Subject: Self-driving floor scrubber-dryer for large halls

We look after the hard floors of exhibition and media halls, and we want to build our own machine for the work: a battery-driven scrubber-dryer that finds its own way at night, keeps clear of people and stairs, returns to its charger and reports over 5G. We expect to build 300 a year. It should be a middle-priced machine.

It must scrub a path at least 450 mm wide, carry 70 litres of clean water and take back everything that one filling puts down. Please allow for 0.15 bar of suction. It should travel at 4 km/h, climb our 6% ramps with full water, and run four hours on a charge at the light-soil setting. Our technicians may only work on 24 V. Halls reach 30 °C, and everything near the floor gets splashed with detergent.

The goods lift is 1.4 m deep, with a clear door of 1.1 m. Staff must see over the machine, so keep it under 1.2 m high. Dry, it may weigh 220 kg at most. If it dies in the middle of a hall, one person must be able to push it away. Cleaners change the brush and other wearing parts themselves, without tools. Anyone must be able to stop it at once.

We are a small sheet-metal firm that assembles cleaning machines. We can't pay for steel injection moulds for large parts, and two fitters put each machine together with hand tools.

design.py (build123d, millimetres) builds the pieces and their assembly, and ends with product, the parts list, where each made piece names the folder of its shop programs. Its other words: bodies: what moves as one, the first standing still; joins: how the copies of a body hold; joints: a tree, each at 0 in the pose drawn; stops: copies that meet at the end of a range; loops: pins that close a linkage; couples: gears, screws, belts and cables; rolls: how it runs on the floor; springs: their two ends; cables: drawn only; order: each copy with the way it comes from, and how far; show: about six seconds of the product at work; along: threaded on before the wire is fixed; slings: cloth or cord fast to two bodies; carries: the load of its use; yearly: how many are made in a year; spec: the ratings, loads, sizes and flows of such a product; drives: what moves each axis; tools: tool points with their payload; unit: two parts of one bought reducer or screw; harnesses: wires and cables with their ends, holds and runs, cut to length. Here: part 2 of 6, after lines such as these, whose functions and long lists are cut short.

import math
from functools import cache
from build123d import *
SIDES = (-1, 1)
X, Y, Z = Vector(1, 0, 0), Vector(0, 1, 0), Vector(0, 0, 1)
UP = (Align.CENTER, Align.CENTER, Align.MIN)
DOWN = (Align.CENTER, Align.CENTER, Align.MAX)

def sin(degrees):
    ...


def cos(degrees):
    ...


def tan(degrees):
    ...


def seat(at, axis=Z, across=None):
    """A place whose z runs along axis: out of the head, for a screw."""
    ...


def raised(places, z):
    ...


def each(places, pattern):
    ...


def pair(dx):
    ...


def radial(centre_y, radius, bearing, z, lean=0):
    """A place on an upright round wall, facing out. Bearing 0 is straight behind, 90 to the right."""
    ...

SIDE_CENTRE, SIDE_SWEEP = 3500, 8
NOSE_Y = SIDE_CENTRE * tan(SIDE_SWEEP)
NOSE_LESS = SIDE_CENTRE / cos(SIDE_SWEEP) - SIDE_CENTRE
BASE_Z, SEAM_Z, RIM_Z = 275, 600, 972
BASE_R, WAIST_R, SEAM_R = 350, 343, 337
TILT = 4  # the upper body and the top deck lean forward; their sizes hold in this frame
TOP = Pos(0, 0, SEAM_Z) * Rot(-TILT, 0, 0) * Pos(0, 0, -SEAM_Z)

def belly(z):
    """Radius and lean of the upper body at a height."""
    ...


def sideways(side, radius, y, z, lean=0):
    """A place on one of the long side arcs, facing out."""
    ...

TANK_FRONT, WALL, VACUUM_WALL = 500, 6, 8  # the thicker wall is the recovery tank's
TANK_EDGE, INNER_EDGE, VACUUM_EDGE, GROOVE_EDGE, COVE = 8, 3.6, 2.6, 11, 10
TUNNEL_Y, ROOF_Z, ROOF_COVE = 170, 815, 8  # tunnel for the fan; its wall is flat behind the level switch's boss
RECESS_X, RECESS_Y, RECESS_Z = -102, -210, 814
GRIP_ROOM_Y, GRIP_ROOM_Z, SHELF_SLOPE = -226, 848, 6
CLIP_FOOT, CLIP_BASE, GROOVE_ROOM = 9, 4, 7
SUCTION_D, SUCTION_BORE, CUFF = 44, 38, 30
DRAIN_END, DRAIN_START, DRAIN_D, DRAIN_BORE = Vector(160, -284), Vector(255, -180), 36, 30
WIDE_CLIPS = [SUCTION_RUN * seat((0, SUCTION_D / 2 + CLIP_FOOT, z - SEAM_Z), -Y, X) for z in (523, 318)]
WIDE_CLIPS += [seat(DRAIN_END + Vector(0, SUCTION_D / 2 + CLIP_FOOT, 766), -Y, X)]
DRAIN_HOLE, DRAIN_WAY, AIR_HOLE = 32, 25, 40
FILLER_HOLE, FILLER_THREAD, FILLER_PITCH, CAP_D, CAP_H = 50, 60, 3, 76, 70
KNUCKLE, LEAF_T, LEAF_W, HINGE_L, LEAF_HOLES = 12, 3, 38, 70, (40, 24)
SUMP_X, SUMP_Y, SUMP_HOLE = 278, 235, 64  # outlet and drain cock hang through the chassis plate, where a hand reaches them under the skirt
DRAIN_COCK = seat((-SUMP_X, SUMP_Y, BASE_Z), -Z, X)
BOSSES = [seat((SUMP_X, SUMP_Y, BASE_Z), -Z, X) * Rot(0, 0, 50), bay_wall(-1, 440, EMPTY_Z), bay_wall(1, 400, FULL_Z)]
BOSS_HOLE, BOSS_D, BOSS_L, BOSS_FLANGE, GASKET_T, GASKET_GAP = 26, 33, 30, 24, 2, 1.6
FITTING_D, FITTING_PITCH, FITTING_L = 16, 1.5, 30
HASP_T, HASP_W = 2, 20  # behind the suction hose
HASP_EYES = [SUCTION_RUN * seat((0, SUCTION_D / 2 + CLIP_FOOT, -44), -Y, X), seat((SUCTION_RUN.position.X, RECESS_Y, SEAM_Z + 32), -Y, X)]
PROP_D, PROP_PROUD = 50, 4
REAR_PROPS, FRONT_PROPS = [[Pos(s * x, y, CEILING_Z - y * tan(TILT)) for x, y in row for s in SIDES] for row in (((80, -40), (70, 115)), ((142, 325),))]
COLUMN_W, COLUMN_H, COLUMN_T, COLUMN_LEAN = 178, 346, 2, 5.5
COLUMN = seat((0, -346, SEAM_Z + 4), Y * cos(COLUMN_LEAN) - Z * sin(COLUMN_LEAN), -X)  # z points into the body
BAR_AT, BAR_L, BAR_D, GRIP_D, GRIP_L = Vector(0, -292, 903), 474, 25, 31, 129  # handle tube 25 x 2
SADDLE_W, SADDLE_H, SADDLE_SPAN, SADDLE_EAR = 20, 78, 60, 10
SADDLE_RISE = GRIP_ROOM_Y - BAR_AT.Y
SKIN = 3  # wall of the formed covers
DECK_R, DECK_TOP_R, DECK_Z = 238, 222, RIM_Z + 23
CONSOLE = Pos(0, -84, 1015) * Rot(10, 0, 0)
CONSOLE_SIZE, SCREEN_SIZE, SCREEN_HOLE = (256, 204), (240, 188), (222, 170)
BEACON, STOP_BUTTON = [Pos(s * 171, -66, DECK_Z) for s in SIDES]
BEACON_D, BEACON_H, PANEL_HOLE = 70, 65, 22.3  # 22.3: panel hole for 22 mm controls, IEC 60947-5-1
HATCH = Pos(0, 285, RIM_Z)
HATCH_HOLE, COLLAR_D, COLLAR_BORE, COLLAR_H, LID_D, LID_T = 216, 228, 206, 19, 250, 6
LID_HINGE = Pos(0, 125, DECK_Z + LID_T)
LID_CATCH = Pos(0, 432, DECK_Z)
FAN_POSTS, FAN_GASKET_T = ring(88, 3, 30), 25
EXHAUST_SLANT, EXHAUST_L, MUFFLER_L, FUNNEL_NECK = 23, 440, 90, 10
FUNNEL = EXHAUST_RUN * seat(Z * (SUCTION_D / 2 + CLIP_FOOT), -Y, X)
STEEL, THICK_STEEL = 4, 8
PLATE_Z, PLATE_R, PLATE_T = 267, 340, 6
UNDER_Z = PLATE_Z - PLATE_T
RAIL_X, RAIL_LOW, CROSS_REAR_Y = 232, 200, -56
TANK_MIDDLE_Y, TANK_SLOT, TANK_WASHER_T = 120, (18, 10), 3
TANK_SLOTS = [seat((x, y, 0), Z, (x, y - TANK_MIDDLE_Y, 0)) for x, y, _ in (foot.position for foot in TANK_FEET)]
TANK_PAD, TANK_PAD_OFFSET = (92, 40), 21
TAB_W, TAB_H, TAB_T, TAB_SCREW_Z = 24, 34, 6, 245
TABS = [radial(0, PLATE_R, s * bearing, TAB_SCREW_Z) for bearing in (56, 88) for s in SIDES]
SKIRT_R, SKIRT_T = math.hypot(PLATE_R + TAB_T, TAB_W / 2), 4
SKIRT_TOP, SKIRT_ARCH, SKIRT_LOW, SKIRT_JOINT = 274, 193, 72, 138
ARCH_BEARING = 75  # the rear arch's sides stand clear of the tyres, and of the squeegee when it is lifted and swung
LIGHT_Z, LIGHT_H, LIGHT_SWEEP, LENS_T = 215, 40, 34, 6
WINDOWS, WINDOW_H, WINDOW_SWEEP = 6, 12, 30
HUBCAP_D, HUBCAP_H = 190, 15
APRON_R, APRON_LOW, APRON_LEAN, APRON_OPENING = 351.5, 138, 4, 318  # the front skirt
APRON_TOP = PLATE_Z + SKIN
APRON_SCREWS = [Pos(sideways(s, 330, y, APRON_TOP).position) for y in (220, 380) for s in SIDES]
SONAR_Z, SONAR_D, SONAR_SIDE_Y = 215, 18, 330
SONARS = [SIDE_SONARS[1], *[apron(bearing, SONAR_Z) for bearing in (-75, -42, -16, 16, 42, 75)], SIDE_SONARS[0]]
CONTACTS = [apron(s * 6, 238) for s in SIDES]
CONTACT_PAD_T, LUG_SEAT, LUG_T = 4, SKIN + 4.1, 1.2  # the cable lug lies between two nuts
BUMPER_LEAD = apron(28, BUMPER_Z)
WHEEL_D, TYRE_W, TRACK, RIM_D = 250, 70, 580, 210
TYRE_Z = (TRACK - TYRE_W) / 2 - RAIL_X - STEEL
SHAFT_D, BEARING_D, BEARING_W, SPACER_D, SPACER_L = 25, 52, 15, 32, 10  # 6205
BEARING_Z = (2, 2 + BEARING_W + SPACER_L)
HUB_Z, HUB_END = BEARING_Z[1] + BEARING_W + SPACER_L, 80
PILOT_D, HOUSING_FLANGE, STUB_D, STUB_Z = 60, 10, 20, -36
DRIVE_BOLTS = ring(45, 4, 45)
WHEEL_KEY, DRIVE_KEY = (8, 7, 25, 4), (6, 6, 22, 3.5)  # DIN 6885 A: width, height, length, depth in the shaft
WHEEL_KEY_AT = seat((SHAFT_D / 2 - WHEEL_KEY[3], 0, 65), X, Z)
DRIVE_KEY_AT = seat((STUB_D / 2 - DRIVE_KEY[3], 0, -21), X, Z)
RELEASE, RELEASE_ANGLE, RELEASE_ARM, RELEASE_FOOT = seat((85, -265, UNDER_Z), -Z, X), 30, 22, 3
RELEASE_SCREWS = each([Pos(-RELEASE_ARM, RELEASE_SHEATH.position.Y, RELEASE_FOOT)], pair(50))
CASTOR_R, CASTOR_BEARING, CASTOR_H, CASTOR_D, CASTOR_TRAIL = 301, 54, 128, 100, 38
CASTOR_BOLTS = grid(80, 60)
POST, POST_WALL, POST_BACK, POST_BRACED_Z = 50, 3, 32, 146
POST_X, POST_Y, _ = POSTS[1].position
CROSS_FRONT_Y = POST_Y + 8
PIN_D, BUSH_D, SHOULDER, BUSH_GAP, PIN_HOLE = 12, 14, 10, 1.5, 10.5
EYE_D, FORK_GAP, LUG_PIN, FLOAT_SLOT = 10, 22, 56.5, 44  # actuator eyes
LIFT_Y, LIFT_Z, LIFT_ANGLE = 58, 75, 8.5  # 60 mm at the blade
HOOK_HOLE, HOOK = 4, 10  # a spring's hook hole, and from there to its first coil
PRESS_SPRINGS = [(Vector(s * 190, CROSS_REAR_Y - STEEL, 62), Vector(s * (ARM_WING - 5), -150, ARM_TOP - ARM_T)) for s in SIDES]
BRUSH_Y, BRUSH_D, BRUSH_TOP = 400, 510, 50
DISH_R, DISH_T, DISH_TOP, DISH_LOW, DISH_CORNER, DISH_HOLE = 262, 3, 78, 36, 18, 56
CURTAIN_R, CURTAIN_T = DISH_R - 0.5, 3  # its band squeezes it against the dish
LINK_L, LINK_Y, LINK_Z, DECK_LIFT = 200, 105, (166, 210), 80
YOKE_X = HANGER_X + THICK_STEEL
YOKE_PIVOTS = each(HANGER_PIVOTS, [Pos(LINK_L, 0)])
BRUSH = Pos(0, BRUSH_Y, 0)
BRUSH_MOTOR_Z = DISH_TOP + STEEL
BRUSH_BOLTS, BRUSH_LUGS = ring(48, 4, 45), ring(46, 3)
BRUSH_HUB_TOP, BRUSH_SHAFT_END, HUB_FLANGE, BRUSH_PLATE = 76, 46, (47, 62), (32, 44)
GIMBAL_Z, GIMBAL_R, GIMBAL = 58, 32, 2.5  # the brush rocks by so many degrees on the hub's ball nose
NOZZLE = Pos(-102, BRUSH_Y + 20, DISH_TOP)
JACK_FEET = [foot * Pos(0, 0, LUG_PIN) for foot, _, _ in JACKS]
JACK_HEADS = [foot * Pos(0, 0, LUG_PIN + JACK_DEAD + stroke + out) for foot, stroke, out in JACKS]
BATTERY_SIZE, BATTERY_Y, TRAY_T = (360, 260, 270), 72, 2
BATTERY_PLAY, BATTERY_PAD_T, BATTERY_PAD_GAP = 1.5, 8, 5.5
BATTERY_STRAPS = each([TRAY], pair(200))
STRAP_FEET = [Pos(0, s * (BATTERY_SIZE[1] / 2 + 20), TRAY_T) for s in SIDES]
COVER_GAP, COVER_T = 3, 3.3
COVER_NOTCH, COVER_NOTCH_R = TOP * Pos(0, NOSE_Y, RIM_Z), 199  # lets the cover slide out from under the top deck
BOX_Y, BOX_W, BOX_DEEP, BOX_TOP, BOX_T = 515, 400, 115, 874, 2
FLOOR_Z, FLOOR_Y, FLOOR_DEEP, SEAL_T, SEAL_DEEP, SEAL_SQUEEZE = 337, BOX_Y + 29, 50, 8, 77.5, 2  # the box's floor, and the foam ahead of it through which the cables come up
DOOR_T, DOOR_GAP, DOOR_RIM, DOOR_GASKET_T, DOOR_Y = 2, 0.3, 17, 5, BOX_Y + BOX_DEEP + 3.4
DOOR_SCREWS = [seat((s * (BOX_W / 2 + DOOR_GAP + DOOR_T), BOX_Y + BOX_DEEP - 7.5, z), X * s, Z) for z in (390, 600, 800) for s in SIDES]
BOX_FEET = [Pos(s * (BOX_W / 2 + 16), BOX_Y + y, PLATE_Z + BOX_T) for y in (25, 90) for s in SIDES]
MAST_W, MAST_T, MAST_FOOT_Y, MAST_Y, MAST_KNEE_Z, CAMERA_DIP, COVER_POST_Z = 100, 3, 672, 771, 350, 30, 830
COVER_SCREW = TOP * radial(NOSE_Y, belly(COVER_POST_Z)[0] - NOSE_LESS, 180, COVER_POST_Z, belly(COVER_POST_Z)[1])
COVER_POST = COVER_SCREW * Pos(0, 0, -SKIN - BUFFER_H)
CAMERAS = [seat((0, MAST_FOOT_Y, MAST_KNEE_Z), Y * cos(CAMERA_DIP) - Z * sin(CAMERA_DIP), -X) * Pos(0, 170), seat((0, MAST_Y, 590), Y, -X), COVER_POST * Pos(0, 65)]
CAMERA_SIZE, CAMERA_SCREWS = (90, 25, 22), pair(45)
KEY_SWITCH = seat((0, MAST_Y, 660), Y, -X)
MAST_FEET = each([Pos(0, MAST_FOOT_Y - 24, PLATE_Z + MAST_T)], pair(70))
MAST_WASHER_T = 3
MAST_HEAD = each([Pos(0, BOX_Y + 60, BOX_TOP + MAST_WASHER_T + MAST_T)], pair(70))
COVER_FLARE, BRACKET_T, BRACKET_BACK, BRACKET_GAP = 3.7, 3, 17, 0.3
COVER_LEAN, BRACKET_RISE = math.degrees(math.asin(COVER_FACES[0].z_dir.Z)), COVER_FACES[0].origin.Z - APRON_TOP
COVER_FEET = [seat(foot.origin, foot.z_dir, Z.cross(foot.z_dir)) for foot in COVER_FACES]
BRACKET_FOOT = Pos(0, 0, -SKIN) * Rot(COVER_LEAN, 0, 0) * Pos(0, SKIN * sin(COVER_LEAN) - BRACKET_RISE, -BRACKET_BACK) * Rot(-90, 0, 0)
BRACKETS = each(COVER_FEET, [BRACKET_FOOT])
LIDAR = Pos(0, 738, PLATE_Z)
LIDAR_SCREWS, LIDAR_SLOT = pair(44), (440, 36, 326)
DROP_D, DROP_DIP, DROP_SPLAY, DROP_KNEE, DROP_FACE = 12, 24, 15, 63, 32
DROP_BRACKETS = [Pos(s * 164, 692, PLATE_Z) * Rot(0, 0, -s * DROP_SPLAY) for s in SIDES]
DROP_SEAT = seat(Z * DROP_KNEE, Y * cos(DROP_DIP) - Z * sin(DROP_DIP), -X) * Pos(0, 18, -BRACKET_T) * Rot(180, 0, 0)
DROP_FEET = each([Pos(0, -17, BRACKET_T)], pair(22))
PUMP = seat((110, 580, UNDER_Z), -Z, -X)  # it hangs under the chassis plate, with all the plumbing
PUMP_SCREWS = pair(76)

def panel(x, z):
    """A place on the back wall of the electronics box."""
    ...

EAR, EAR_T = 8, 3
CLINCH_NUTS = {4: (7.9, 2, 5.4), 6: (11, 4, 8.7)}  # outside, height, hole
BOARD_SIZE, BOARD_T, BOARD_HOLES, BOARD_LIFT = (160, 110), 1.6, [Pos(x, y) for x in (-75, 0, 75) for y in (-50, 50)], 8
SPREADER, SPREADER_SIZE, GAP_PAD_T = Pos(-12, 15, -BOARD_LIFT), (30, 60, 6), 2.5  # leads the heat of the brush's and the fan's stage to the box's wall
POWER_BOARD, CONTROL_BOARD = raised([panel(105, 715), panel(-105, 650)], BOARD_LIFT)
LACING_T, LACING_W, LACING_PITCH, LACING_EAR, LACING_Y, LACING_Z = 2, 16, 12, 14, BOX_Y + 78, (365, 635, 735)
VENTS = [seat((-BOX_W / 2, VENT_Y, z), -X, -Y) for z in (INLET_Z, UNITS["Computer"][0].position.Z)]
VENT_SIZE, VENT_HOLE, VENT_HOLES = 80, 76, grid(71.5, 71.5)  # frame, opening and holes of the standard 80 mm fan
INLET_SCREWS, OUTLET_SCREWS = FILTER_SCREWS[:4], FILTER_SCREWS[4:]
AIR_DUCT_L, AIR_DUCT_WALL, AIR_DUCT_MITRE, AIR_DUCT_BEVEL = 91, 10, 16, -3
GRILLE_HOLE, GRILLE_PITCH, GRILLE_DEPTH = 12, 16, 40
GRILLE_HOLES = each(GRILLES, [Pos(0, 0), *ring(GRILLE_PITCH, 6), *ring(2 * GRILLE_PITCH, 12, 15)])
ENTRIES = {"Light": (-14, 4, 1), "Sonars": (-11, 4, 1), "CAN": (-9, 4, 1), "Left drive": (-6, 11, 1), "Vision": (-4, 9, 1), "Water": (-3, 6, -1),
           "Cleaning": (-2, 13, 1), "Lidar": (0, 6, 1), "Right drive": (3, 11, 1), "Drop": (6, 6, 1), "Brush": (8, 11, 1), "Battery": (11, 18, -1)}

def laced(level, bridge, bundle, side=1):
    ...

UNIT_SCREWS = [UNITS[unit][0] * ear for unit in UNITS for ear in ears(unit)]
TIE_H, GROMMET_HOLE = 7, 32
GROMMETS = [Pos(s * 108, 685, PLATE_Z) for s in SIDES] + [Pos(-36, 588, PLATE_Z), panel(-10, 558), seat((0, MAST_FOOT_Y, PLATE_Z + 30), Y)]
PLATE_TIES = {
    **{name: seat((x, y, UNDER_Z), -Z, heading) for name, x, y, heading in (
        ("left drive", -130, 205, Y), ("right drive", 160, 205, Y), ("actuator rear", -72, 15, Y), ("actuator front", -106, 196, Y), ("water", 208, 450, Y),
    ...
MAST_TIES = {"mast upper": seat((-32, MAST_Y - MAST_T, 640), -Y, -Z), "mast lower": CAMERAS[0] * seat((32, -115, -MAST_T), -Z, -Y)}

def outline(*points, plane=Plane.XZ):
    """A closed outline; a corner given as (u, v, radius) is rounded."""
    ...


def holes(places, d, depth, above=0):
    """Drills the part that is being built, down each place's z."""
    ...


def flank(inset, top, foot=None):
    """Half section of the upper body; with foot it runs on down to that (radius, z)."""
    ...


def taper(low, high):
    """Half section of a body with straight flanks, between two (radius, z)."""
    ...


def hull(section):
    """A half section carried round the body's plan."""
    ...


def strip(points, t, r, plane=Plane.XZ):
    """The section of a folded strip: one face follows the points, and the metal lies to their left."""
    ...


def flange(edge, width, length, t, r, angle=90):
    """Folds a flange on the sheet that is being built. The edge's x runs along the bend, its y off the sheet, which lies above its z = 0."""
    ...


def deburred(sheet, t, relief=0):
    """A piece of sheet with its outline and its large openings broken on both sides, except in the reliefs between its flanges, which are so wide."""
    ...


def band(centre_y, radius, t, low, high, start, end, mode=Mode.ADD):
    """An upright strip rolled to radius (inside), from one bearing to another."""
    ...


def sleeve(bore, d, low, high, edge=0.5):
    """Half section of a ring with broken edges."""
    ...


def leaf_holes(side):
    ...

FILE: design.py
def deck_openings():
    with BuildSketch() as openings:
        with Locations((0, CONSOLE.position.Y)):
            RectangleRounded(*SCREEN_HOLE, 6)
        with Locations((0, HATCH.position.Y)):
            Circle(COLLAR_D / 2 + 2)
        with Locations((0, LID_HINGE.position.Y + LEAF_HOLES[1] + 20)):
            RectangleRounded(LEAF_HOLES[0] + 22, 62, 6)  # room for the lid's nuts
        fillet([v for v in vertices() if abs(abs(v.X) - LEAF_HOLES[0] / 2 - 11) < 0.1 and v.Y > HATCH.position.Y - COLLAR_D / 2], 4)
        with Locations(*[(place.position.X, place.position.Y) for place in (BEACON, STOP_BUTTON)]):
            Circle(PANEL_HOLE / 2)
    return openings.sketch


@cache
def cover_body(inset):
    with BuildPart() as body:
        add(hull(flank(inset, RIM_Z - 1 - inset, (SEAM_R + 350 * tan(COVER_FLARE), SEAM_Z - 350))))
        fillet(body.faces().sort_by(Axis.Z)[-1].edges(), TANK_EDGE - inset)
    return TOP * body.part


def cover_openings():
    """Seen from behind: lidar slot, camera windows and the hole for the key"""
    with BuildSketch(Plane.XZ) as openings:
        with Locations((0, LIDAR_SLOT[2])):
            SlotOverall(*LIDAR_SLOT[:2])
        for camera in CAMERAS:
            lens = Plane(camera * Pos(0, 0, CAMERA_SIZE[2]))
            with Locations((0, lens.origin.Z + 10 * min(lens.z_dir.Z, 0))):
                RectangleRounded(CAMERA_SIZE[0] + 10, CAMERA_SIZE[1] + 10 + 20 * abs(lens.z_dir.Z), 10)
        with Locations((0, KEY_SWITCH.position.Z)):
            Circle(18)
    return openings.sketch


def make_front_cover():
    with BuildPart() as cover:
        add(cover_body(SKIN - COVER_T))
        add(cover_body(SKIN), mode=Mode.SUBTRACT)
        with Locations((0, TANK_FRONT + COVER_GAP, BASE_Z)):
            Box(2 * BASE_R, BASE_R, RIM_Z - BASE_Z, align=(Align.CENTER, Align.MIN, Align.MIN), mode=Mode.INTERSECT)
        extrude(cover_openings(), 2 * TANK_FRONT, dir=Y, mode=Mode.SUBTRACT)
        holes([COVER_NOTCH], 2 * COVER_NOTCH_R, 3 * SKIN)
        holes(COVER_FEET + [COVER_SCREW], 6.6, 2 * SKIN, 1)
        holes(GRILLE_HOLES, GRILLE_HOLE, GRILLE_DEPTH)
    return cover.part


@cache
def apron_body(inset=0):
    side = inset / cos(APRON_LEAN)
    low = (APRON_R - side + (APRON_TOP - APRON_LOW + 10) * tan(APRON_LEAN), APRON_LOW - 10)
    return hull(taper(low, (APRON_R - side + inset * tan(APRON_LEAN), APRON_TOP - inset, 9 - inset)))


def plan(radius):
    """The body's plan, as wide as a half circle of that radius."""
    joint = sideways(1, radius, (SIDE_CENTRE + radius) * sin(SIDE_SWEEP), 0).position
    with BuildSketch() as sketch:
        with BuildLine():
            RadiusArc((0, -radius), (radius, 0), -radius)
            RadiusArc((radius, 0), joint, -SIDE_CENTRE - radius)
            RadiusArc(joint, (0, NOSE_Y + radius - NOSE_LESS), NOSE_LESS - radius)
            mirror(about=Plane.YZ)
        make_face()
    return sketch.sketch


def make_front_skirt():
    with BuildPart() as skirt:
        add(apron_body())
        add(apron_body(SKIN), mode=Mode.SUBTRACT)
        split(bisect_by=Plane.XY.offset(APRON_LOW))
        split(bisect_by=Plane.XZ.offset(-SKIRT_JOINT - 2), keep=Keep.BOTTOM)
        extrude(plan(APRON_OPENING), SEAM_Z, dir=Z, mode=Mode.SUBTRACT)
        holes(APRON_SCREWS + BRACKETS, 6.6, 2 * SKIN, 1)
        holes(SONARS, SONAR_D, 2 * SKIN, 1)
        holes(CONTACTS + [BUMPER_LEAD], 9, 2 * SKIN, 1)
    return skirt.part


def make_rear_skirt():
    outer, hose = SKIRT_R + SKIRT_T, WIDE_CLIPS[1].position - Y * (SUCTION_D / 2 + CLIP_FOOT)
    arch = [(-75, SKIRT_ARCH), (-8, SKIRT_ARCH, 55), (24, SKIRT_LOW, 14), (60, SKIRT_LOW), (60, 0), (-75, 0)]
    cheek = [(0, SKIRT_LOW), (90, SKIRT_LOW, 30), (SKIRT_JOINT, APRON_LOW), (SKIRT_JOINT, SKIRT_TOP), (0, SKIRT_TOP)]
    with BuildPart() as skirt:
        band(0, SKIRT_R, SKIRT_T, SKIRT_LOW, SKIRT_TOP, -90, 90)
        band(0, SKIRT_R - 1, 2 * SKIRT_T, 0, SKIRT_ARCH, 10 - ARCH_BEARING, ARCH_BEARING - 10, Mode.SUBTRACT)
        for s in SIDES:
            extrude(outline(*[(s * u, *rest) for u, *rest in arch], plane=Plane(radial(0, outer, s * ARCH_BEARING, 0))), 30, both=True, mode=Mode.SUBTRACT)
            extrude(outline(*cheek, plane=Plane.YZ.offset(s * SKIRT_R)), SKIRT_T, dir=X * s)
        for k in range(WINDOWS):  # behind the lens
            start = WINDOW_SWEEP * (2 * k / WINDOWS - 1)
            band(0, SKIRT_R - 1, 2 * SKIRT_T, LIGHT_Z - WINDOW_H / 2, LIGHT_Z + WINDOW_H / 2, start + 0.5, start + 2 * WINDOW_SWEEP / WINDOWS - 0.5, Mode.SUBTRACT)
        with BuildSketch(Plane(radial(0, outer, math.degrees(math.atan2(hose.X, -hose.Y)), SKIRT_TOP))):
            SlotOverall(88, 56, rotation=90)  # the suction hose leaves its groove here
        extrude(amount=20, both=True, mode=Mode.SUBTRACT)
        holes(TABS, 6.6, 1, 4 * SKIRT_T)
    return skirt.part


HUBCAPS = [seat((s * (SKIRT_R + SKIRT_T + 0.06), 5, WHEEL_D / 2), X * s, Z) for s in SIDES]


@cache
def hubcap_body(inset=0):
    r, h = HUBCAP_D / 2, HUBCAP_H - inset
    with BuildPart() as body:
        crown = [(r + 2.5 - inset, -10), (r - 2 - 0.8 * inset, h - 6 + 0.1 * inset, 7 - inset), (r / 2, h, 250), (16 + inset / 2, h, 6 - inset), (8 + inset / 2, SKIN - inset, 1 + inset)]
        revolve(outline((0, -10), *crown, (0, SKIN - inset)))
    return body.part


def make_wheel_cover():
    with BuildPart() as cover:
        add(hubcap_body())
        add(hubcap_body(SKIN), mode=Mode.SUBTRACT)
        split(bisect_by=Plane.XY)
    return cover.part


def make_light_lens():
    r, half = SKIRT_R + SKIRT_T, LIGHT_H / 2
    end = [(3, -half), (-17, half, 18), (-35, half), (-35, LIGHT_H), (3, LIGHT_H)]
    with BuildPart() as lens:
        band(0, r, LENS_T, LIGHT_Z - half, LIGHT_Z + half, -LIGHT_SWEEP, LIGHT_SWEEP)
        for s in SIDES:
            extrude(outline(*[(s * u, *rest) for u, *rest in end], plane=Plane(radial(0, r, s * LIGHT_SWEEP, LIGHT_Z))), 20, both=True, mode=Mode.SUBTRACT)
    return lens.part


def column_sheet():
    t, web, tall = COLUMN_T, COLUMN_W - 4 * COLUMN_T, COLUMN_H - 2 * COLUMN_T
    top = (COLUMN * Pos(0, COLUMN_H)).position
    hug = [(TOP * Pos(0, -math.sqrt((belly(z)[0] + 1.5) ** 2 - (COLUMN_W / 2 - t) ** 2), z)).position for z in (SEAM_Z - 24, SEAM_Z + 100, GRIP_ROOM_Z - 20)]
    hug = [(point.Y, point.Z) for point in hug]
    with BuildPart() as column:
        with Locations(COLUMN * Pos(0, tall / 2)):
            Box(web, tall, t, align=UP)
        for s in SIDES:
            flange(COLUMN * Pos(s * web / 2, tall / 2 - 1) * Rot(0, 0, -90 * s), tall - 2, 80, t, t)
        flange(COLUMN * Pos(0, tall), web - 4, 80, t, t, 90 - COLUMN_LEAN)
        with BuildSketch(Plane.YZ):  # the sides follow the tank
            with BuildLine():
                ThreePointArc(*hug)
                Polyline(hug[2], (GRIP_ROOM_Y - 2, GRIP_ROOM_Z + 15), (GRIP_ROOM_Y - 2, top.Z + 9), (0, top.Z + 9), (0, SEAM_Z - 9), (hug[0][0], SEAM_Z - 9), hug[0])
            make_face()
        extrude(amount=COLUMN_W, both=True, mode=Mode.SUBTRACT)
        holes([seat(BAR_AT, X)], BAR_D + 0.3, COLUMN_W, COLUMN_W)
    return column.part


def make_column():
    return deburred(column_sheet(), COLUMN_T, relief=COLUMN_T)


def make_handlebar():
    with BuildPart() as bar:
        Cylinder(BAR_D / 2, BAR_L)
        Hole(BAR_D / 2 - 2)
    return bar.part


def make_saddle():
    with BuildPart() as saddle:
        with BuildSketch(Plane.XZ):
            Rectangle(SADDLE_H, SADDLE_RISE - 0.5, align=(Align.CENTER, Align.MIN))
            fillet(vertices(), 2)
            with Locations((0, SADDLE_RISE)):
                Circle(BAR_D / 2, mode=Mode.SUBTRACT)
        extrude(amount=SADDLE_W / 2, both=True)
        holes(raised(pair(SADDLE_SPAN), SADDLE_RISE), 9, SADDLE_RISE)
    return saddle.part


def make_saddle_cap():
    with BuildPart() as cap:
        with BuildSketch(Plane.XZ):
            with Locations((0, 0.5)):
                RectangleRounded(SADDLE_H, SADDLE_EAR - 0.5, 2, align=(Align.CENTER, Align.MIN))
            Circle(BAR_D / 2 + SADDLE_EAR)
            split(bisect_by=Plane.XZ.offset(-0.5), keep=Keep.BOTTOM)
            Circle(BAR_D / 2, mode=Mode.SUBTRACT)
        extrude(amount=SADDLE_W / 2, both=True)
        holes(raised(pair(SADDLE_SPAN), SADDLE_EAR), 9, SADDLE_EAR)
    return cap.part


def make_filler_neck():
    hole, thread = FILLER_HOLE / 2, FILLER_THREAD / 2
    with BuildPart() as neck:  # spin-welded into the tank
        revolve(outline((21, -WALL), (hole - 1, -WALL), (hole, 1 - WALL), (hole, 0), (35, 0), (35, 4), (thread - 2.5, 4), (thread - 2.5, 10), (thread, 10), (thread, 22), (thread - 2, 24), (21, 24)))
    return neck.part


def make_filler_cap():
    r, thread = CAP_D / 2, FILLER_THREAD / 2
    with BuildPart() as cap:
        revolve(outline((thread + 1, 4), (r - 1, 4), (r, 5), (r, CAP_H, 32), (1, CAP_H), (1, CAP_H - 12), (20, CAP_H - 12), (thread - 2, 46), (thread - 2, 32), (thread, 32), (thread, 5)))  # with a vent hole
    return cap.part


def make_drain_spigot():
    bore, hole, barb = DRAIN_WAY / 2, DRAIN_HOLE / 2, DRAIN_BORE / 2
    with BuildPart() as spigot:  # spin-welded into the tank, flush with its floor
        revolve(outline((bore, -VACUUM_WALL), (hole - 1, -VACUUM_WALL), (hole, 1 - VACUUM_WALL), (hole, 0), (19, 0), (19, 4), (barb, 4), (barb, 33), (barb - 1, 36), (bore, 36)))
    return spigot.part


def make_tank_boss():
    bore, hole, end = FITTING_D / 2, BOSS_HOLE / 2, BOSS_FLANGE - BOSS_L
    with BuildPart() as boss:  # spin-welded into a tank, for the tap or a float switch
        revolve(outline((bore, end), (hole - 1, end), (hole, end + 1), (hole, 0), (BOSS_D / 2, 0), (BOSS_D / 2, BOSS_FLANGE), (bore, BOSS_FLANGE)))
    return boss.part


def make_boss_gasket():
    with BuildPart() as gasket:  # squeezed by a fifth
        Cylinder(13, GASKET_T, align=UP)
        Hole(FITTING_D / 2 + 0.1)
    return gasket.part


def tank_prop(place, floor):
    """Stands between the tank's floor and its top, which the vacuum draws together; its mitred end bears on the top."""
    with BuildPart() as prop:  # pushed up through the floor and welded round
        disc(PROP_D, round(floor - PROP_PROUD - place.position.Z), PROP_D)
        split(bisect_by=Plane.XY.rotated((-TILT, 0, 0)), keep=Keep.BOTTOM)
    return prop.part


def make_rear_prop():
    return tank_prop(REAR_PROPS[0], SEAM_Z)


def make_front_prop():
    return tank_prop(FRONT_PROPS[0], ROOF_Z)


def make_tank_hasp():
    """Holds the recovery tank down against the forces on the handlebar; its lower hole is a slot, for setting."""
    floor = Plane(HASP_EYES[0] * Pos(0, -10))
    knee = floor.origin + floor.y_dir * (RECESS_Y - floor.origin.Y) / floor.y_dir.Y
    with BuildPart() as hasp:
        face = [(floor.origin.Y, floor.origin.Z), (knee.Y, knee.Z), (RECESS_Y, HASP_EYES[1].position.Z + 10)]
        extrude(strip(face, HASP_T, HASP_T, Plane.YZ.offset(knee.X)), HASP_W / 2, both=True)
        with BuildSketch(Plane(HASP_EYES[0])):
            SlotCenterToCenter(2, 6.6, rotation=90)
        extrude(amount=HASP_T, mode=Mode.SUBTRACT)
        holes(raised(HASP_EYES[1:], HASP_T), 7, HASP_T)
    return hasp.part


def make_hatch_collar():
    bore, hole, r = COLLAR_BORE / 2, HATCH_HOLE / 2, COLLAR_D / 2
    with BuildPart() as collar:
        revolve(outline((bore, -VACUUM_WALL), (hole - 1, -VACUUM_WALL), (hole, 1 - VACUUM_WALL), (hole, 0), (r, 0), (r, COLLAR_H - 1), (r - 1, COLLAR_H), (bore, COLLAR_H)))
    return collar.part


def make_lid():
    with BuildPart() as lid:
        with BuildSketch(Plane.XY.offset(DECK_Z)):
            with Locations((0, HATCH.position.Y)):
                Circle(LID_D / 2)
            with Locations((0, LID_HINGE.position.Y + 9)):  # tabs for the hinge and the catch
                RectangleRounded(HINGE_L, LID_CATCH.position.Y - LID_HINGE.position.Y - 21, 6, align=(Align.CENTER, Align.MIN))
        extrude(amount=LID_T)
        holes(each([LID_HINGE], leaf_holes(1)), 6.6, LID_T)
    return lid.part


def make_hinge_pad():
    with BuildPart() as pad:  # brings the hinge level with the lid
        with BuildSketch():
            with Locations((0, -LEAF_HOLES[1])):
                RectangleRounded(HINGE_L, 28, 5)
        extrude(amount=-LID_T)
        holes(leaf_holes(-1), 6.6, LID_T)
    return pad.part


def make_lid_seal():
    with BuildPart() as seal:  # hinge and catch squeeze it by a third
        Cylinder(COLLAR_D / 2, 6, align=DOWN)
        Hole(COLLAR_BORE / 2)
    return seal.part


def make_fan_gasket():
    with BuildPart() as gasket:  # squeezed by a third
        Cylinder(42, FAN_GASKET_T, align=UP)
        Hole(25)
    return gasket.part


def make_exhaust_funnel():
    """The fan hose comes down into its cone as the recovery tank shuts."""
    bore, barb, cone = SUCTION_BORE / 2 - 2, SUCTION_BORE / 2 + 0.7, lambda z: (SUCTION_D / 2 - 0.5 + z * tan(30), z)
    with BuildPart() as funnel:
        revolve(outline((bore, -36), (barb - 1.5, -36), (barb, -32), (barb, -FUNNEL_NECK), (29.5, -FUNNEL_NECK), (29.5, 12), cone(12), (bore, -7.8)))
    return funnel.part


def make_tank_pad():
    with BuildPart() as pad:
        with BuildSketch():
            with Locations((TANK_PAD_OFFSET, 0)):
                RectangleRounded(*TANK_PAD, 5)
        extrude(amount=BASE_Z - PLATE_Z)
        Hole(4.5)
    return pad.part


def make_charging_contact():
    with BuildPart() as contact:  # M8 stem
        revolve(outline((0, -26), (3, -26), (4, -25), (4, 0), (16, 0), (16, 14), (14, 16), (0, 16)))
    return contact.part


def make_contact_pad():
    with BuildPart() as pad:
        Cylinder(22, CONTACT_PAD_T, align=UP)
        Hole(4.2)
    return pad.part


# ---------------------------------------------------------------- Chassis

PLATE_THREADS = APRON_SCREWS + BRACKETS + each(BATTERY_STRAPS, STRAP_FEET) + BOX_FEET + MAST_FEET
PLATE_THREADS += each([PUMP], PUMP_SCREWS) + each(DROP_BRACKETS, DROP_FEET) + each([RELEASE], RELEASE_SCREWS) + list(PLATE_TIES.values())
PLATE_TAPS = [Pos(place.position.X, place.position.Y, PLATE_Z) for place in PLATE_THREADS]


def make_chassis_plate():
    with BuildPart() as plate:
        with BuildSketch(Plane.XY.offset(UNDER_Z)):
            add(plan(PLATE_R))
            with Locations((0, 365)):
                RectangleRounded(380, 236, 30, mode=Mode.SUBTRACT)  # the brush motor rises here
            with Locations((0, JACK_FEET[1].position.Y + 19)):
                RectangleRounded(56, 96, 6, mode=Mode.SUBTRACT)
            with Locations(*[(s * 148, BATTERY_Y) for s in SIDES]):
                RectangleRounded(130, 200, 30, mode=Mode.SUBTRACT)
            hose = (WIDE_CLIPS[1] * Pos(0, 0, SUCTION_D / 2 + CLIP_FOOT)).position
            with Locations((hose.X, hose.Y)):
                Circle(SUCTION_D / 2 + 4, mode=Mode.SUBTRACT)
            exhaust = (FUNNEL * Pos(0, 0, (PLATE_Z - PLATE_T / 2 - SEAM_Z) / cos(EXHAUST_SLANT))).position
            with Locations((exhaust.X, exhaust.Y)):
                Circle(SUCTION_D / 2 + 8, mode=Mode.SUBTRACT)
            with Locations(*TANK_SLOTS):
                SlotOverall(*TANK_SLOT, mode=Mode.SUBTRACT)
        extrude(amount=PLATE_T)
        holes(each([LIDAR], LIDAR_SCREWS), 4.5, PLATE_T)
        holes(PLATE_TAPS, 6, PLATE_T)
        holes([BOSSES[0], DRAIN_COCK], SUMP_HOLE, 1, 20)
        holes(GROMMETS[:3], GROMMET_HOLE, PLATE_T)
    return plate.part


def rail_sheet():
    axle, end = WHEEL_D / 2, POST_Y - POST / 2
    knee = [(end - 85, RAIL_LOW, 30), (end - 12, POST_BRACED_Z, 10), (end, POST_BRACED_Z), (end, UNDER_Z)]
    with BuildPart() as rail:
        extrude(outline((-215, UNDER_Z), (-215, UNDER_Z - 25, 5), (-110, RAIL_LOW, 30), (-75, 50, 12), (60, 50, 20), (165, RAIL_LOW, 40), *knee, plane=Plane.YZ), STEEL, dir=X)
        hub = seat((STEEL, 0, axle), X, Z)
        holes([hub], PILOT_D + 0.2, STEEL)
        holes(each([hub], DRIVE_BOLTS), 9, STEEL)
        holes([seat((STEEL, LINK_Y, z), X) for z in LINK_Z], 28, STEEL)  # a driver reaches the links' screws through these
    return rail.part


def make_rail():
    return deburred(rail_sheet(), STEEL)


def rear_crossmember_sheet():
    with BuildPart() as member:
        half = [(RAIL_X, UNDER_Z - 8), (RAIL_X, 55), (150, 55, 6), (140, 115, 20)]
        extrude(outline((RAIL_X - 8, UNDER_Z), *half, *[(-x, *rest) for x, *rest in half[::-1]], (8 - RAIL_X, UNDER_Z), plane=Plane.XZ.offset(-CROSS_REAR_Y)), STEEL, dir=-Y)
        with BuildSketch(Plane.XZ):
            with Locations(*[(s * 130, 215) for s in SIDES]):
                SlotOverall(140, 56)
        extrude(amount=BASE_R, mode=Mode.SUBTRACT)
        holes([seat(hook, -Y) for hook, _ in PRESS_SPRINGS], HOOK_HOLE, STEEL)
    return member.part


def make_rear_crossmember():
    return deburred(rear_crossmember_sheet(), STEEL)


def front_crossmember_sheet():
    end = POST_X - POST / 2
    half = [(end - 8, UNDER_Z), (end, UNDER_Z - 8), (end, POST_BRACED_Z), (end - 12, POST_BRACED_Z, 10), (end - 65, RAIL_LOW, 30)]
    with BuildPart() as member:
        extrude(outline(*half, *[(-x, *rest) for x, *rest in half[::-1]], plane=Plane.XZ.offset(-CROSS_FRONT_Y)), STEEL, dir=Y)
    return member.part


def make_front_crossmember():
    return deburred(front_crossmember_sheet(), STEEL)


HANGER_THREADS = [seat((THICK_STEEL, LINK_Y, z), X) for z in LINK_Z]
HANGER_SEAT = seat((THICK_STEEL, LIFT_Y, LIFT_Z), X)


def make_hanger():
    """Carries the brush deck's links and the squeegee arm."""
    with BuildPart() as hanger:
        extrude(outline((LIFT_Y - 15, UNDER_Z), (LIFT_Y - 15, LIFT_Z - 15, 12), (LIFT_Y + 13, LIFT_Z - 15, 12), (LINK_Y + 18, LINK_Z[0] - 12, 20), (LINK_Y + 30, UNDER_Z), plane=Plane.YZ), THICK_STEEL, dir=X)
        holes(HANGER_THREADS, 10, THICK_STEEL)
        holes([HANGER_SEAT], BUSH_D, THICK_STEEL)
    return hanger.part


def make_axle_web():
    """Ties a rail to its hanger; with the rear crossmember it takes the wheel's overhung load."""
    with BuildPart() as web:
        Box(RAIL_X - YOKE_X, 64, STEEL, align=UP)
    return web.part


def make_deck_gallows():
    _, y, z = JACK_HEADS[0].position
    with BuildPart() as gallows:
        extrude(outline((y - 62, PLATE_Z), (y - 32, PLATE_Z), (y - 32, z - 11, 5), (y + 14, z - 11, 6), (y + 14, z + 18, 12), (y - 62, z + 18, 25), plane=Plane.YZ), STEEL, dir=X)
        holes([seat((STEEL, y, z), X)], EYE_D + 0.3, STEEL)
    return gallows.part

def make_squeegee_bridge():
    _, y, z = JACK_HEADS[1].position
    with BuildPart() as bridge:
        arch = [(y - 32, PLATE_Z), (y - 32, z - 11, 5), (y + 70, z - 11, 5), (y + 70, PLATE_Z)]
        extrude(outline((y - 45, PLATE_Z), *arch, (y + 85, PLATE_Z), (y + 85, z + 4, 12), (y, z + 17, 30), (y - 45, z + 10, 12), plane=Plane.YZ), STEEL, dir=X)
        holes([seat((STEEL, y, z), X)], EYE_D + 0.3, STEEL)
    return bridge.part


def make_castor_post():
    with BuildPart() as post:
        with BuildSketch():
            RectangleRounded(POST, POST, 2 * POST_WALL)
            offset(amount=-POST_WALL, mode=Mode.SUBTRACT)
        extrude(amount=UNDER_Z - CASTOR_H - THICK_STEEL)
    return post.part


def make_castor_foot():
    with BuildPart() as foot:
        extrude(outline((-52, 42, 10), (-52, -42, 10), (-26, -72, 8), (26, -72, 8), (52, -42, 10), (52, 42, 10), plane=Plane.XY), THICK_STEEL, dir=Z)
        holes(raised(CASTOR_BOLTS, THICK_STEEL), 8, THICK_STEEL)
        holes([Pos(0, -POST_BACK, THICK_STEEL)], 36, THICK_STEEL)  # vents the post
    return foot.part


def make_skirt_tab():
    with BuildPart() as tab:
        with BuildSketch():
            with Locations((0, PLATE_Z - TAB_SCREW_Z - TAB_H / 2)):
                RectangleRounded(TAB_W, TAB_H, 2)
            Circle(3, mode=Mode.SUBTRACT)
        extrude(amount=TAB_T)
    return tab.part


def make_battery_tray():
    half = BATTERY_SIZE[0] / 2 + 2 * TRAY_T
    with BuildPart() as tray:
        extrude(strip([(-half, 30), (-half, 0), (half, 0), (half, 30)], TRAY_T, TRAY_T), BATTERY_SIZE[1] / 2 - 4, both=True)
    return tray.part


def make_battery_strap():
    half, top = BATTERY_SIZE[1] / 2 + BATTERY_PLAY, BATTERY_SIZE[2] + TRAY_T + BATTERY_PAD_GAP
    with BuildPart() as strap:
        extrude(strip([(-half - 30, 0), (-half, 0), (-half, top), (half, top), (half, 0), (half + 30, 0)], TRAY_T, TRAY_T, Plane.YZ), 15, both=True)
        holes(STRAP_FEET, 7, TRAY_T)
    return strap.part


def make_battery_pad():
    """Under each strap: it takes up the tolerance of the pack's height."""
    with BuildPart() as pad:
        Box(30, BATTERY_SIZE[1] - 20, BATTERY_PAD_T, align=UP)
    return pad.part


def make_cover_bracket():
    with BuildPart() as bracket:
        plane = Plane(BRACKET_FOOT * Plane.YZ.location)
        wall = [(BRACKET_GAP - BRACKET_BACK + (z - BRACKET_RISE) * tan(COVER_LEAN), z) for z in (BRACKET_RISE + 11, 0)]
        extrude(strip([*wall, (14, 0)], BRACKET_T, BRACKET_T, plane), TAB_W / 2, both=True)
        holes([Pos(0, 0, 0)], CLINCH_NUTS[6][2], 3 * BRACKET_T)
        holes([BRACKET_FOOT], 6.6, 1, 2 * BRACKET_T)
    return bracket.part


def make_drop_bracket():
    with BuildPart() as bracket:
        face = [(-27, 0), (0, 0), (0, DROP_KNEE), (DROP_FACE * sin(DROP_DIP), DROP_KNEE + DROP_FACE * cos(DROP_DIP))]
        extrude(strip(face, BRACKET_T, BRACKET_T, Plane.YZ), 20, both=True)
        holes(DROP_FEET, 6.6, BRACKET_T)
        holes([DROP_SEAT], DROP_D, BRACKET_T + 1, 1)
    return bracket.part


LACING_SCREWS = [seat((s * BOX_W / 2, LACING_Y - LACING_EAR, z), X * s, Z) for z in LACING_Z for s in SIDES]
FLOOR_SCREWS = [seat((s * BOX_W / 2, FLOOR_Y + y, FLOOR_Z - LACING_EAR), X * s, Z) for y in (-12, 15) for s in SIDES]
BOARD_POSTS = raised(each([POWER_BOARD, CONTROL_BOARD], BOARD_HOLES), -BOARD_LIFT - BOX_T)


def make_electronics_box():
    t, bend = BOX_T, 2 * BOX_T
    web, tall, middle = BOX_W - 2 * bend, BOX_TOP - PLATE_Z - 2 * bend, (BOX_TOP + PLATE_Z) / 2
    back = seat((0, BOX_Y, middle), Y, -X)
    with BuildPart() as box:
        with Locations(back):
            Box(web, tall, t, align=UP)
        flange(back * Pos(0, tall / 2), web - 4, BOX_DEEP - bend, t, t)
        with Locations((0, BOX_Y + BOX_DEEP, BOX_TOP)):  # the top laps over the sides; the bead of sealant in these two corners isn't drawn
            Box(BOX_W, BOX_DEEP - 2 * bend, t, align=(Align.CENTER, Align.MAX, Align.MAX))
            with Locations(*raised(pair(BOX_W - t), -t - 0.5)):
                Box(t, BOX_DEEP - 2 * bend, 2 * bend, align=(Align.CENTER, Align.MAX, Align.MAX))
        for s in SIDES:
            flange(back * Pos(s * web / 2, -1) * Rot(0, 0, -90 * s), tall - 2, BOX_DEEP - bend, t, t)
            flange(seat((s * BOX_W / 2, BOX_Y + BOX_DEEP / 2 + 4, PLATE_Z + bend), -X * s, Y * s), BOX_DEEP - 8, 26, t, t, -90)
        with BuildSketch(Plane(panel(0, FLOOR_Z - 4))):
            RectangleRounded(BOX_W - 30, 52, 15, align=(Align.CENTER, Align.MAX))  # under the floor, cables pass to the bay
        extrude(amount=-t, mode=Mode.SUBTRACT)
        holes(UNIT_SCREWS + DOOR_SCREWS + OUTLET_SCREWS, CLINCH_NUTS[4][2], EAR_T + t)
        holes(INLET_SCREWS, 4.5, EAR_T + t)
        holes(VENTS, VENT_HOLE, t)
        holes(BOARD_POSTS, 4.2, 1, t)
        holes(LACING_SCREWS + FLOOR_SCREWS, 4.5, t)
        holes(GROMMETS[3:4], GROMMET_HOLE, t)
        holes(BOX_FEET, 7, t)
        holes(MAST_HEAD, 6.6, MAST_T + MAST_WASHER_T + t)
    return box.part


def make_box_floor():
    half, low = BOX_W / 2 - BOX_T, FLOOR_Z - LACING_EAR - 8
    with BuildPart() as floor:
        extrude(strip([(half, low), (half, FLOOR_Z), (-half, FLOOR_Z), (-half, low)], BOX_T, BOX_T, Plane.XZ.offset(-FLOOR_Y)), FLOOR_DEEP / 2, both=True)
        holes(FLOOR_SCREWS, 4.5, 2 * BOX_T)
    return floor.part


def make_cable_seal():
    """Pushed on from the front over the bundles, which slip into their holes by slits; the door presses on its edge."""
    with BuildPart() as seal:  # the foam closes round each bundle; holes and slits are drawn open
        with BuildSketch(Plane.XY.offset(FLOOR_Z)):
            with Locations((0, DOOR_Y + SEAL_SQUEEZE)):
                Rectangle(BOX_W - 2 * BOX_T, SEAL_DEEP, align=(Align.CENTER, Align.MAX))
            for entry in ENTRIES.values():
                with Locations(tuple(laced(0, *entry))[:2]):
                    Circle(entry[1] / 2 + 1.5, mode=Mode.SUBTRACT)
                    Rectangle(1, SEAL_DEEP, align=(Align.CENTER, Align.MAX), mode=Mode.SUBTRACT)
        extrude(amount=SEAL_T)
    return seal.part


DOOR_TOP = BOX_TOP + DOOR_GAP + DOOR_T
DOOR_FACE = seat((0, DOOR_Y + DOOR_T, (DOOR_TOP + FLOOR_Z - DOOR_T) / 2), -Y, X)


def make_box_door():
    """Of plastic, so that the modem's aerials work behind it. Its rim laps over the box, and under the cable seal."""
    t = DOOR_T
    wide, tall = BOX_W + 2 * (DOOR_GAP - t), DOOR_TOP - FLOOR_Z - 3 * t
    with BuildPart() as door:
        with Locations(DOOR_FACE):
            Box(wide, tall, t, align=UP)
        for turn, length, reach in ((0, wide, tall), (90, tall, wide), (180, wide, tall), (270, tall, wide)):
            flange(DOOR_FACE * Rot(0, 0, turn) * Pos(0, reach / 2), length - 4, DOOR_RIM - t, t, t)
        holes(DOOR_SCREWS, 4.5, t)
    return door.part


def make_door_gasket():
    half, low = BOX_W / 2, FLOOR_Z + SEAL_T
    with BuildPart() as gasket:  # the box's edges squeeze it by a third
        side = [(half, BOX_TOP), (half, low), (half - 10, low), (half - 10, BOX_TOP - 10, 5)]
        extrude(outline(*side, *[(-x, *rest) for x, *rest in side[::-1]], plane=Plane.XZ.offset(-DOOR_Y)), DOOR_GASKET_T, dir=-Y)
    return gasket.part


def make_heat_spreader():
    with BuildPart() as spreader:
        block(*SPREADER_SIZE[:2], 0, SPREADER_SIZE[2])
    return spreader.part


def make_gap_pad():
    with BuildPart() as pad:  # the board squeezes it by a fifth
        block(*SPREADER_SIZE[:2], 0, GAP_PAD_T)
    return pad.part


def make_air_duct():
    """Closed-cell foam tube on the inlet's louvre. The front cover shuts on its slanted end, so that the fan draws room air only."""
    with BuildPart() as duct:
        Cylinder(VENT_SIZE / 2 + AIR_DUCT_WALL, 2 * AIR_DUCT_L, align=UP)
        Hole(VENT_SIZE / 2)
        split(bisect_by=Plane(Z * AIR_DUCT_L, z_dir=(-tan(AIR_DUCT_MITRE), -tan(AIR_DUCT_BEVEL), 1)), keep=Keep.BOTTOM)
    return duct.part


def make_lacing_bar():
    """Cables are tied to the bridges between its holes."""
    half = BOX_W / 2 - BOX_T
    with BuildPart() as bar:
        extrude(strip([(-half, LACING_EAR + 8), (-half, 0), (half, 0), (half, LACING_EAR + 8)], LACING_T, LACING_T), LACING_W / 2, both=True)
        with BuildSketch():
            with GridLocations(LACING_PITCH, 0, 30, 1):
                Circle(3)
        extrude(amount=LACING_T, mode=Mode.SUBTRACT)
        holes([seat((s * half, 0, LACING_EAR), X * s) for s in SIDES], 4.5, LACING_T)
    return bar.part


def make_sensor_mast():
    slope = Plane(COVER_POST)
    at = lambda z: slope.origin.Y + (z - slope.origin.Z) * slope.y_dir.Y / slope.y_dir.Z
    brow = slope.origin.Z + (MAST_Y - slope.origin.Y) * slope.y_dir.Z / slope.y_dir.Y
    chin = MAST_KNEE_Z + (MAST_Y - MAST_FOOT_Y) / tan(CAMERA_DIP)
    top = MAST_HEAD[0].position.Z
    with BuildPart() as mast:
        face = [(MAST_FOOT_Y - 38, PLATE_Z), (MAST_FOOT_Y, PLATE_Z), (MAST_FOOT_Y, MAST_KNEE_Z), (MAST_Y, chin), (MAST_Y, brow), (at(top), top), (BOX_Y + 45, top)]
        extrude(strip(face, MAST_T, MAST_T, Plane.YZ), MAST_W / 2, both=True)
        holes(MAST_FEET + MAST_HEAD, 7, MAST_T)
        holes(each(CAMERAS, CAMERA_SCREWS), 4.5, MAST_T + 1, 1)
        holes([KEY_SWITCH], PANEL_HOLE, MAST_T)
        holes([COVER_POST], 6.6, MAST_T + 1, 1)
        holes(CAMERAS, 24, MAST_T + 1, 1)  # the plugs pass here
        holes(GROMMETS[4:], GROMMET_HOLE, MAST_T)
        holes(MAST_TIES.values(), 6, MAST_T + 1, 1)
    return mast.part


# ---------------------------------------------------------------- Drive wheels


def key_sketch(key):
    with BuildSketch() as sketch:
        SlotOverall(key[2], key[0])
    return sketch.sketch


def keyway(key, bore, low, high):
    """Cuts a hub's keyway toward +x, 0.3 deeper than the key stands."""
    with Locations((0, 0, low)):
        Box(bore / 2 + key[1] - key[3] + 0.3, key[0], high - low, align=(Align.MIN, Align.CENTER, Align.MIN), mode=Mode.SUBTRACT)


def make_bearing_housing():
    seat_r, pilot, end = BEARING_D / 2 - 0.01, PILOT_D / 2, HUB_Z - 1.5
    bore = [(seat_r + 0.5, end), (seat_r, end - 1), (seat_r, BEARING_Z[1]), (seat_r - 3, BEARING_Z[1]), (seat_r - 3, BEARING_Z[1] - SPACER_L), (seat_r, BEARING_Z[1] - SPACER_L), (seat_r, -0.5), (seat_r + 0.5, -1.5)]
    with BuildPart() as housing:
        revolve(outline((pilot - 0.5, -1.5), (pilot, -1), (pilot, 0), (53.5, 0), (54, 0.5), (54, HOUSING_FLANGE - 0.5), (53.5, HOUSING_FLANGE), (34, HOUSING_FLANGE, 2), (34, end - 1), (33, end), *bore))
        holes(raised(DRIVE_BOLTS, HOUSING_FLANGE), 9, HOUSING_FLANGE)
    return housing.part


def make_wheel_shaft():
    stub, r, collar, end = STUB_D / 2 - 0.01, SHAFT_D / 2 + 0.005, SPACER_D / 2 - 1, HUB_END + 27
    with BuildPart() as shaft:  # k5 under the bearings, M16 at the outer end
        thread = [(r, HUB_END - 2), (r - 1, HUB_END - 1), (6.5, HUB_END - 1), (6.5, HUB_END + 3), (8, HUB_END + 3), (8, end - 1.5), (6.5, end), (0, end)]
        revolve(outline((0, STUB_Z), (stub - 1, STUB_Z), (stub, STUB_Z + 1), (stub, -3), (collar, -3), (collar, BEARING_Z[0]), (r, BEARING_Z[0]), *thread))
        extrude(WHEEL_KEY_AT * key_sketch(WHEEL_KEY), WHEEL_KEY[1], mode=Mode.SUBTRACT)
        extrude(DRIVE_KEY_AT * key_sketch(DRIVE_KEY), DRIVE_KEY[1], mode=Mode.SUBTRACT)
    return shaft.part


def make_spacer():
    with BuildPart() as spacer:  # the outer one is the seal's running face
        revolve(sleeve(SHAFT_D + 0.1, SPACER_D, 0, SPACER_L))
    return spacer.part


WEB_Z, HUB_R, RIM_INSIDE = (HUB_END - 18, HUB_END - 3), 24.5, RIM_D / 2 - 7


def wheel_section(stock=0):
    """Half section of the cast wheel centre, with stock on the faces that are turned; it parts at the web."""
    low, high, r, parting = TYRE_Z - stock, TYRE_Z + TYRE_W + stock, RIM_D / 2 + stock, sum(WEB_Z) / 2
    lean = lambda z, web: abs(z - web) * tan(2)
    tread = [(r, low), (r + lean(low, parting), parting), (r + 1, high)] if stock else [(r, low), (r, high)]
    face = [(RIM_INSIDE + lean(high, WEB_Z[1]), high), (RIM_INSIDE, WEB_Z[1], 4), (HUB_R + 3, WEB_Z[1], 3), (HUB_R - stock, HUB_END + stock), (0, HUB_END + stock)]
    dish = [(0, HUB_Z - stock), (HUB_R - lean(HUB_Z - stock, WEB_Z[0]), HUB_Z - stock), (HUB_R, WEB_Z[0], 5), (RIM_INSIDE, WEB_Z[0], 5), (RIM_INSIDE + lean(low, WEB_Z[0]), low)]
    return outline(*tread, *face, *dish)


def make_wheel_centre():
    with BuildPart() as centre:
        revolve(wheel_section())
        r = SHAFT_D / 2 + 0.01
        revolve(outline((0, HUB_Z), (r + 0.8, HUB_Z), (r, HUB_Z + 0.8), (r, HUB_END), (0, HUB_END)), mode=Mode.SUBTRACT)
        keyway(WHEEL_KEY, SHAFT_D, HUB_Z, HUB_END)
    return centre.part


def make_tyre():
    with BuildPart() as tyre:
        revolve(outline((RIM_D / 2, TYRE_Z), (WHEEL_D / 2, TYRE_Z, 10), (WHEEL_D / 2, TYRE_Z + TYRE_W, 10), (RIM_D / 2, TYRE_Z + TYRE_W)))
    return tyre.part


# ---------------------------------------------------------------- Brush deck

DISH_HOLES = raised(each([BRUSH], BRUSH_BOLTS), DISH_TOP)


def make_brush_dish():
    r, top = DISH_R - DISH_T, DISH_TOP - DISH_T
    with BuildPart() as dish:
        revolve(outline((DISH_HOLE / 2, top), (r, top, DISH_CORNER), (r, DISH_LOW), (DISH_R, DISH_LOW), (DISH_R, DISH_TOP, DISH_CORNER + DISH_T), (DISH_HOLE / 2, DISH_TOP)))
        holes(raised(BRUSH_BOLTS, DISH_TOP), 9, DISH_T)
        holes([BRUSH.inverse() * NOZZLE], 10, DISH_T)
    return dish.part


def make_splash_curtain():
    with BuildPart() as curtain:
        band(0, CURTAIN_R, CURTAIN_T, 5, DISH_LOW + 20, 0.5, 359.5)
    return curtain.part


def make_yoke():
    pin_y, top, bend = YOKE_PIVOTS[0].position.Y, YOKE_PIVOTS[-1].position.Z + 16, 5
    neck, rear = YOKE_X - STEEL - bend, JACK_FEET[0].position.Y - 22
    half = [(24, rear, 6), (neck - 5, pin_y - 28, 6), (neck - 5, pin_y - 20), (neck, pin_y - 20), (neck, pin_y + 20), (neck - 5, pin_y + 20), (neck - 5, pin_y + 28, 3), (78, BRUSH_Y - 40, 20), (78, BRUSH_Y + 90, 40)]
    with BuildPart() as yoke:
        extrude(outline(*half, *[(-x, *rest) for x, *rest in half[::-1]], plane=Plane.XY.offset(DISH_TOP)), STEEL, dir=Z)
        for s in SIDES:
            flange(Pos(s * neck, pin_y, DISH_TOP) * Rot(0, 0, -90 * s), 40, top - BRUSH_MOTOR_Z - bend, STEEL, bend)
        fillet(yoke.edges().filter_by(Axis.X).group_by(Axis.Z)[-1], 12)
        holes(YOKE_PIVOTS, PIN_HOLE, STEEL)
        holes(raised(DISH_HOLES, STEEL), 9, STEEL)
        holes(raised([BRUSH], BRUSH_MOTOR_Z), DISH_HOLE + 0.2, STEEL)
    return yoke.part


def make_link():
    with BuildPart() as link:
        with BuildSketch(Plane.XY.offset(BUSH_GAP)):
            SlotCenterPoint((LINK_L / 2, 0), (LINK_L, 0), 28)
            with Locations((0, 0), (LINK_L, 0)):
                Circle(BUSH_D / 2, mode=Mode.SUBTRACT)
        extrude(amount=THICK_STEEL)
    return link.part


def make_lift_lug():
    """The actuator's pin lifts at the top of the slot; run further out, it leaves the tool floating on the floor."""
    with BuildPart() as lug:
        with BuildSketch(Plane.YZ):
            Rectangle(28, LUG_PIN + 14, align=(Align.CENTER, Align.MIN))
            fillet(vertices().group_by(Axis.Y)[-1], 12)
            with Locations((0, LUG_PIN - FLOAT_SLOT / 2)):
                SlotCenterToCenter(FLOAT_SLOT, EYE_D + 0.3, rotation=90, mode=Mode.SUBTRACT)
        extrude(amount=STEEL)
    return lug.part


def ball_nose(low, high):
    """Half section of the gimbal's ball between two heights."""
    with BuildSketch(Plane.XZ) as section:
        with Locations((0, GIMBAL_Z)):
            Circle(GIMBAL_R)
        with Locations((0, low)):
            Rectangle(2 * GIMBAL_R, high - low, align=(Align.MIN, Align.MIN), mode=Mode.INTERSECT)
    return section.sketch.face()


def make_brush_hub():
    bore, (low, high), nose = STUB_D / 2 + 0.01, HUB_FLANGE, BRUSH_PLATE[0] + 3
    with BuildPart() as hub:
        revolve(outline((0, low), (57, low), (58, low + 1), (58, high - 1), (57, high), (22, high, 3), (22, BRUSH_HUB_TOP - 1), (21, BRUSH_HUB_TOP), (0, BRUSH_HUB_TOP)))
        revolve(ball_nose(nose, low))
        revolve(outline((0, BRUSH_HUB_TOP), (bore + 0.5, BRUSH_HUB_TOP), (bore, BRUSH_HUB_TOP - 0.5), (bore, BRUSH_SHAFT_END - 1), (15, BRUSH_SHAFT_END - 1), (15, nose), (0, nose)), mode=Mode.SUBTRACT)
        keyway(DRIVE_KEY, STUB_D, nose, BRUSH_HUB_TOP)
        holes(raised(BRUSH_LUGS, high), 8, high - low)
    return hub.part
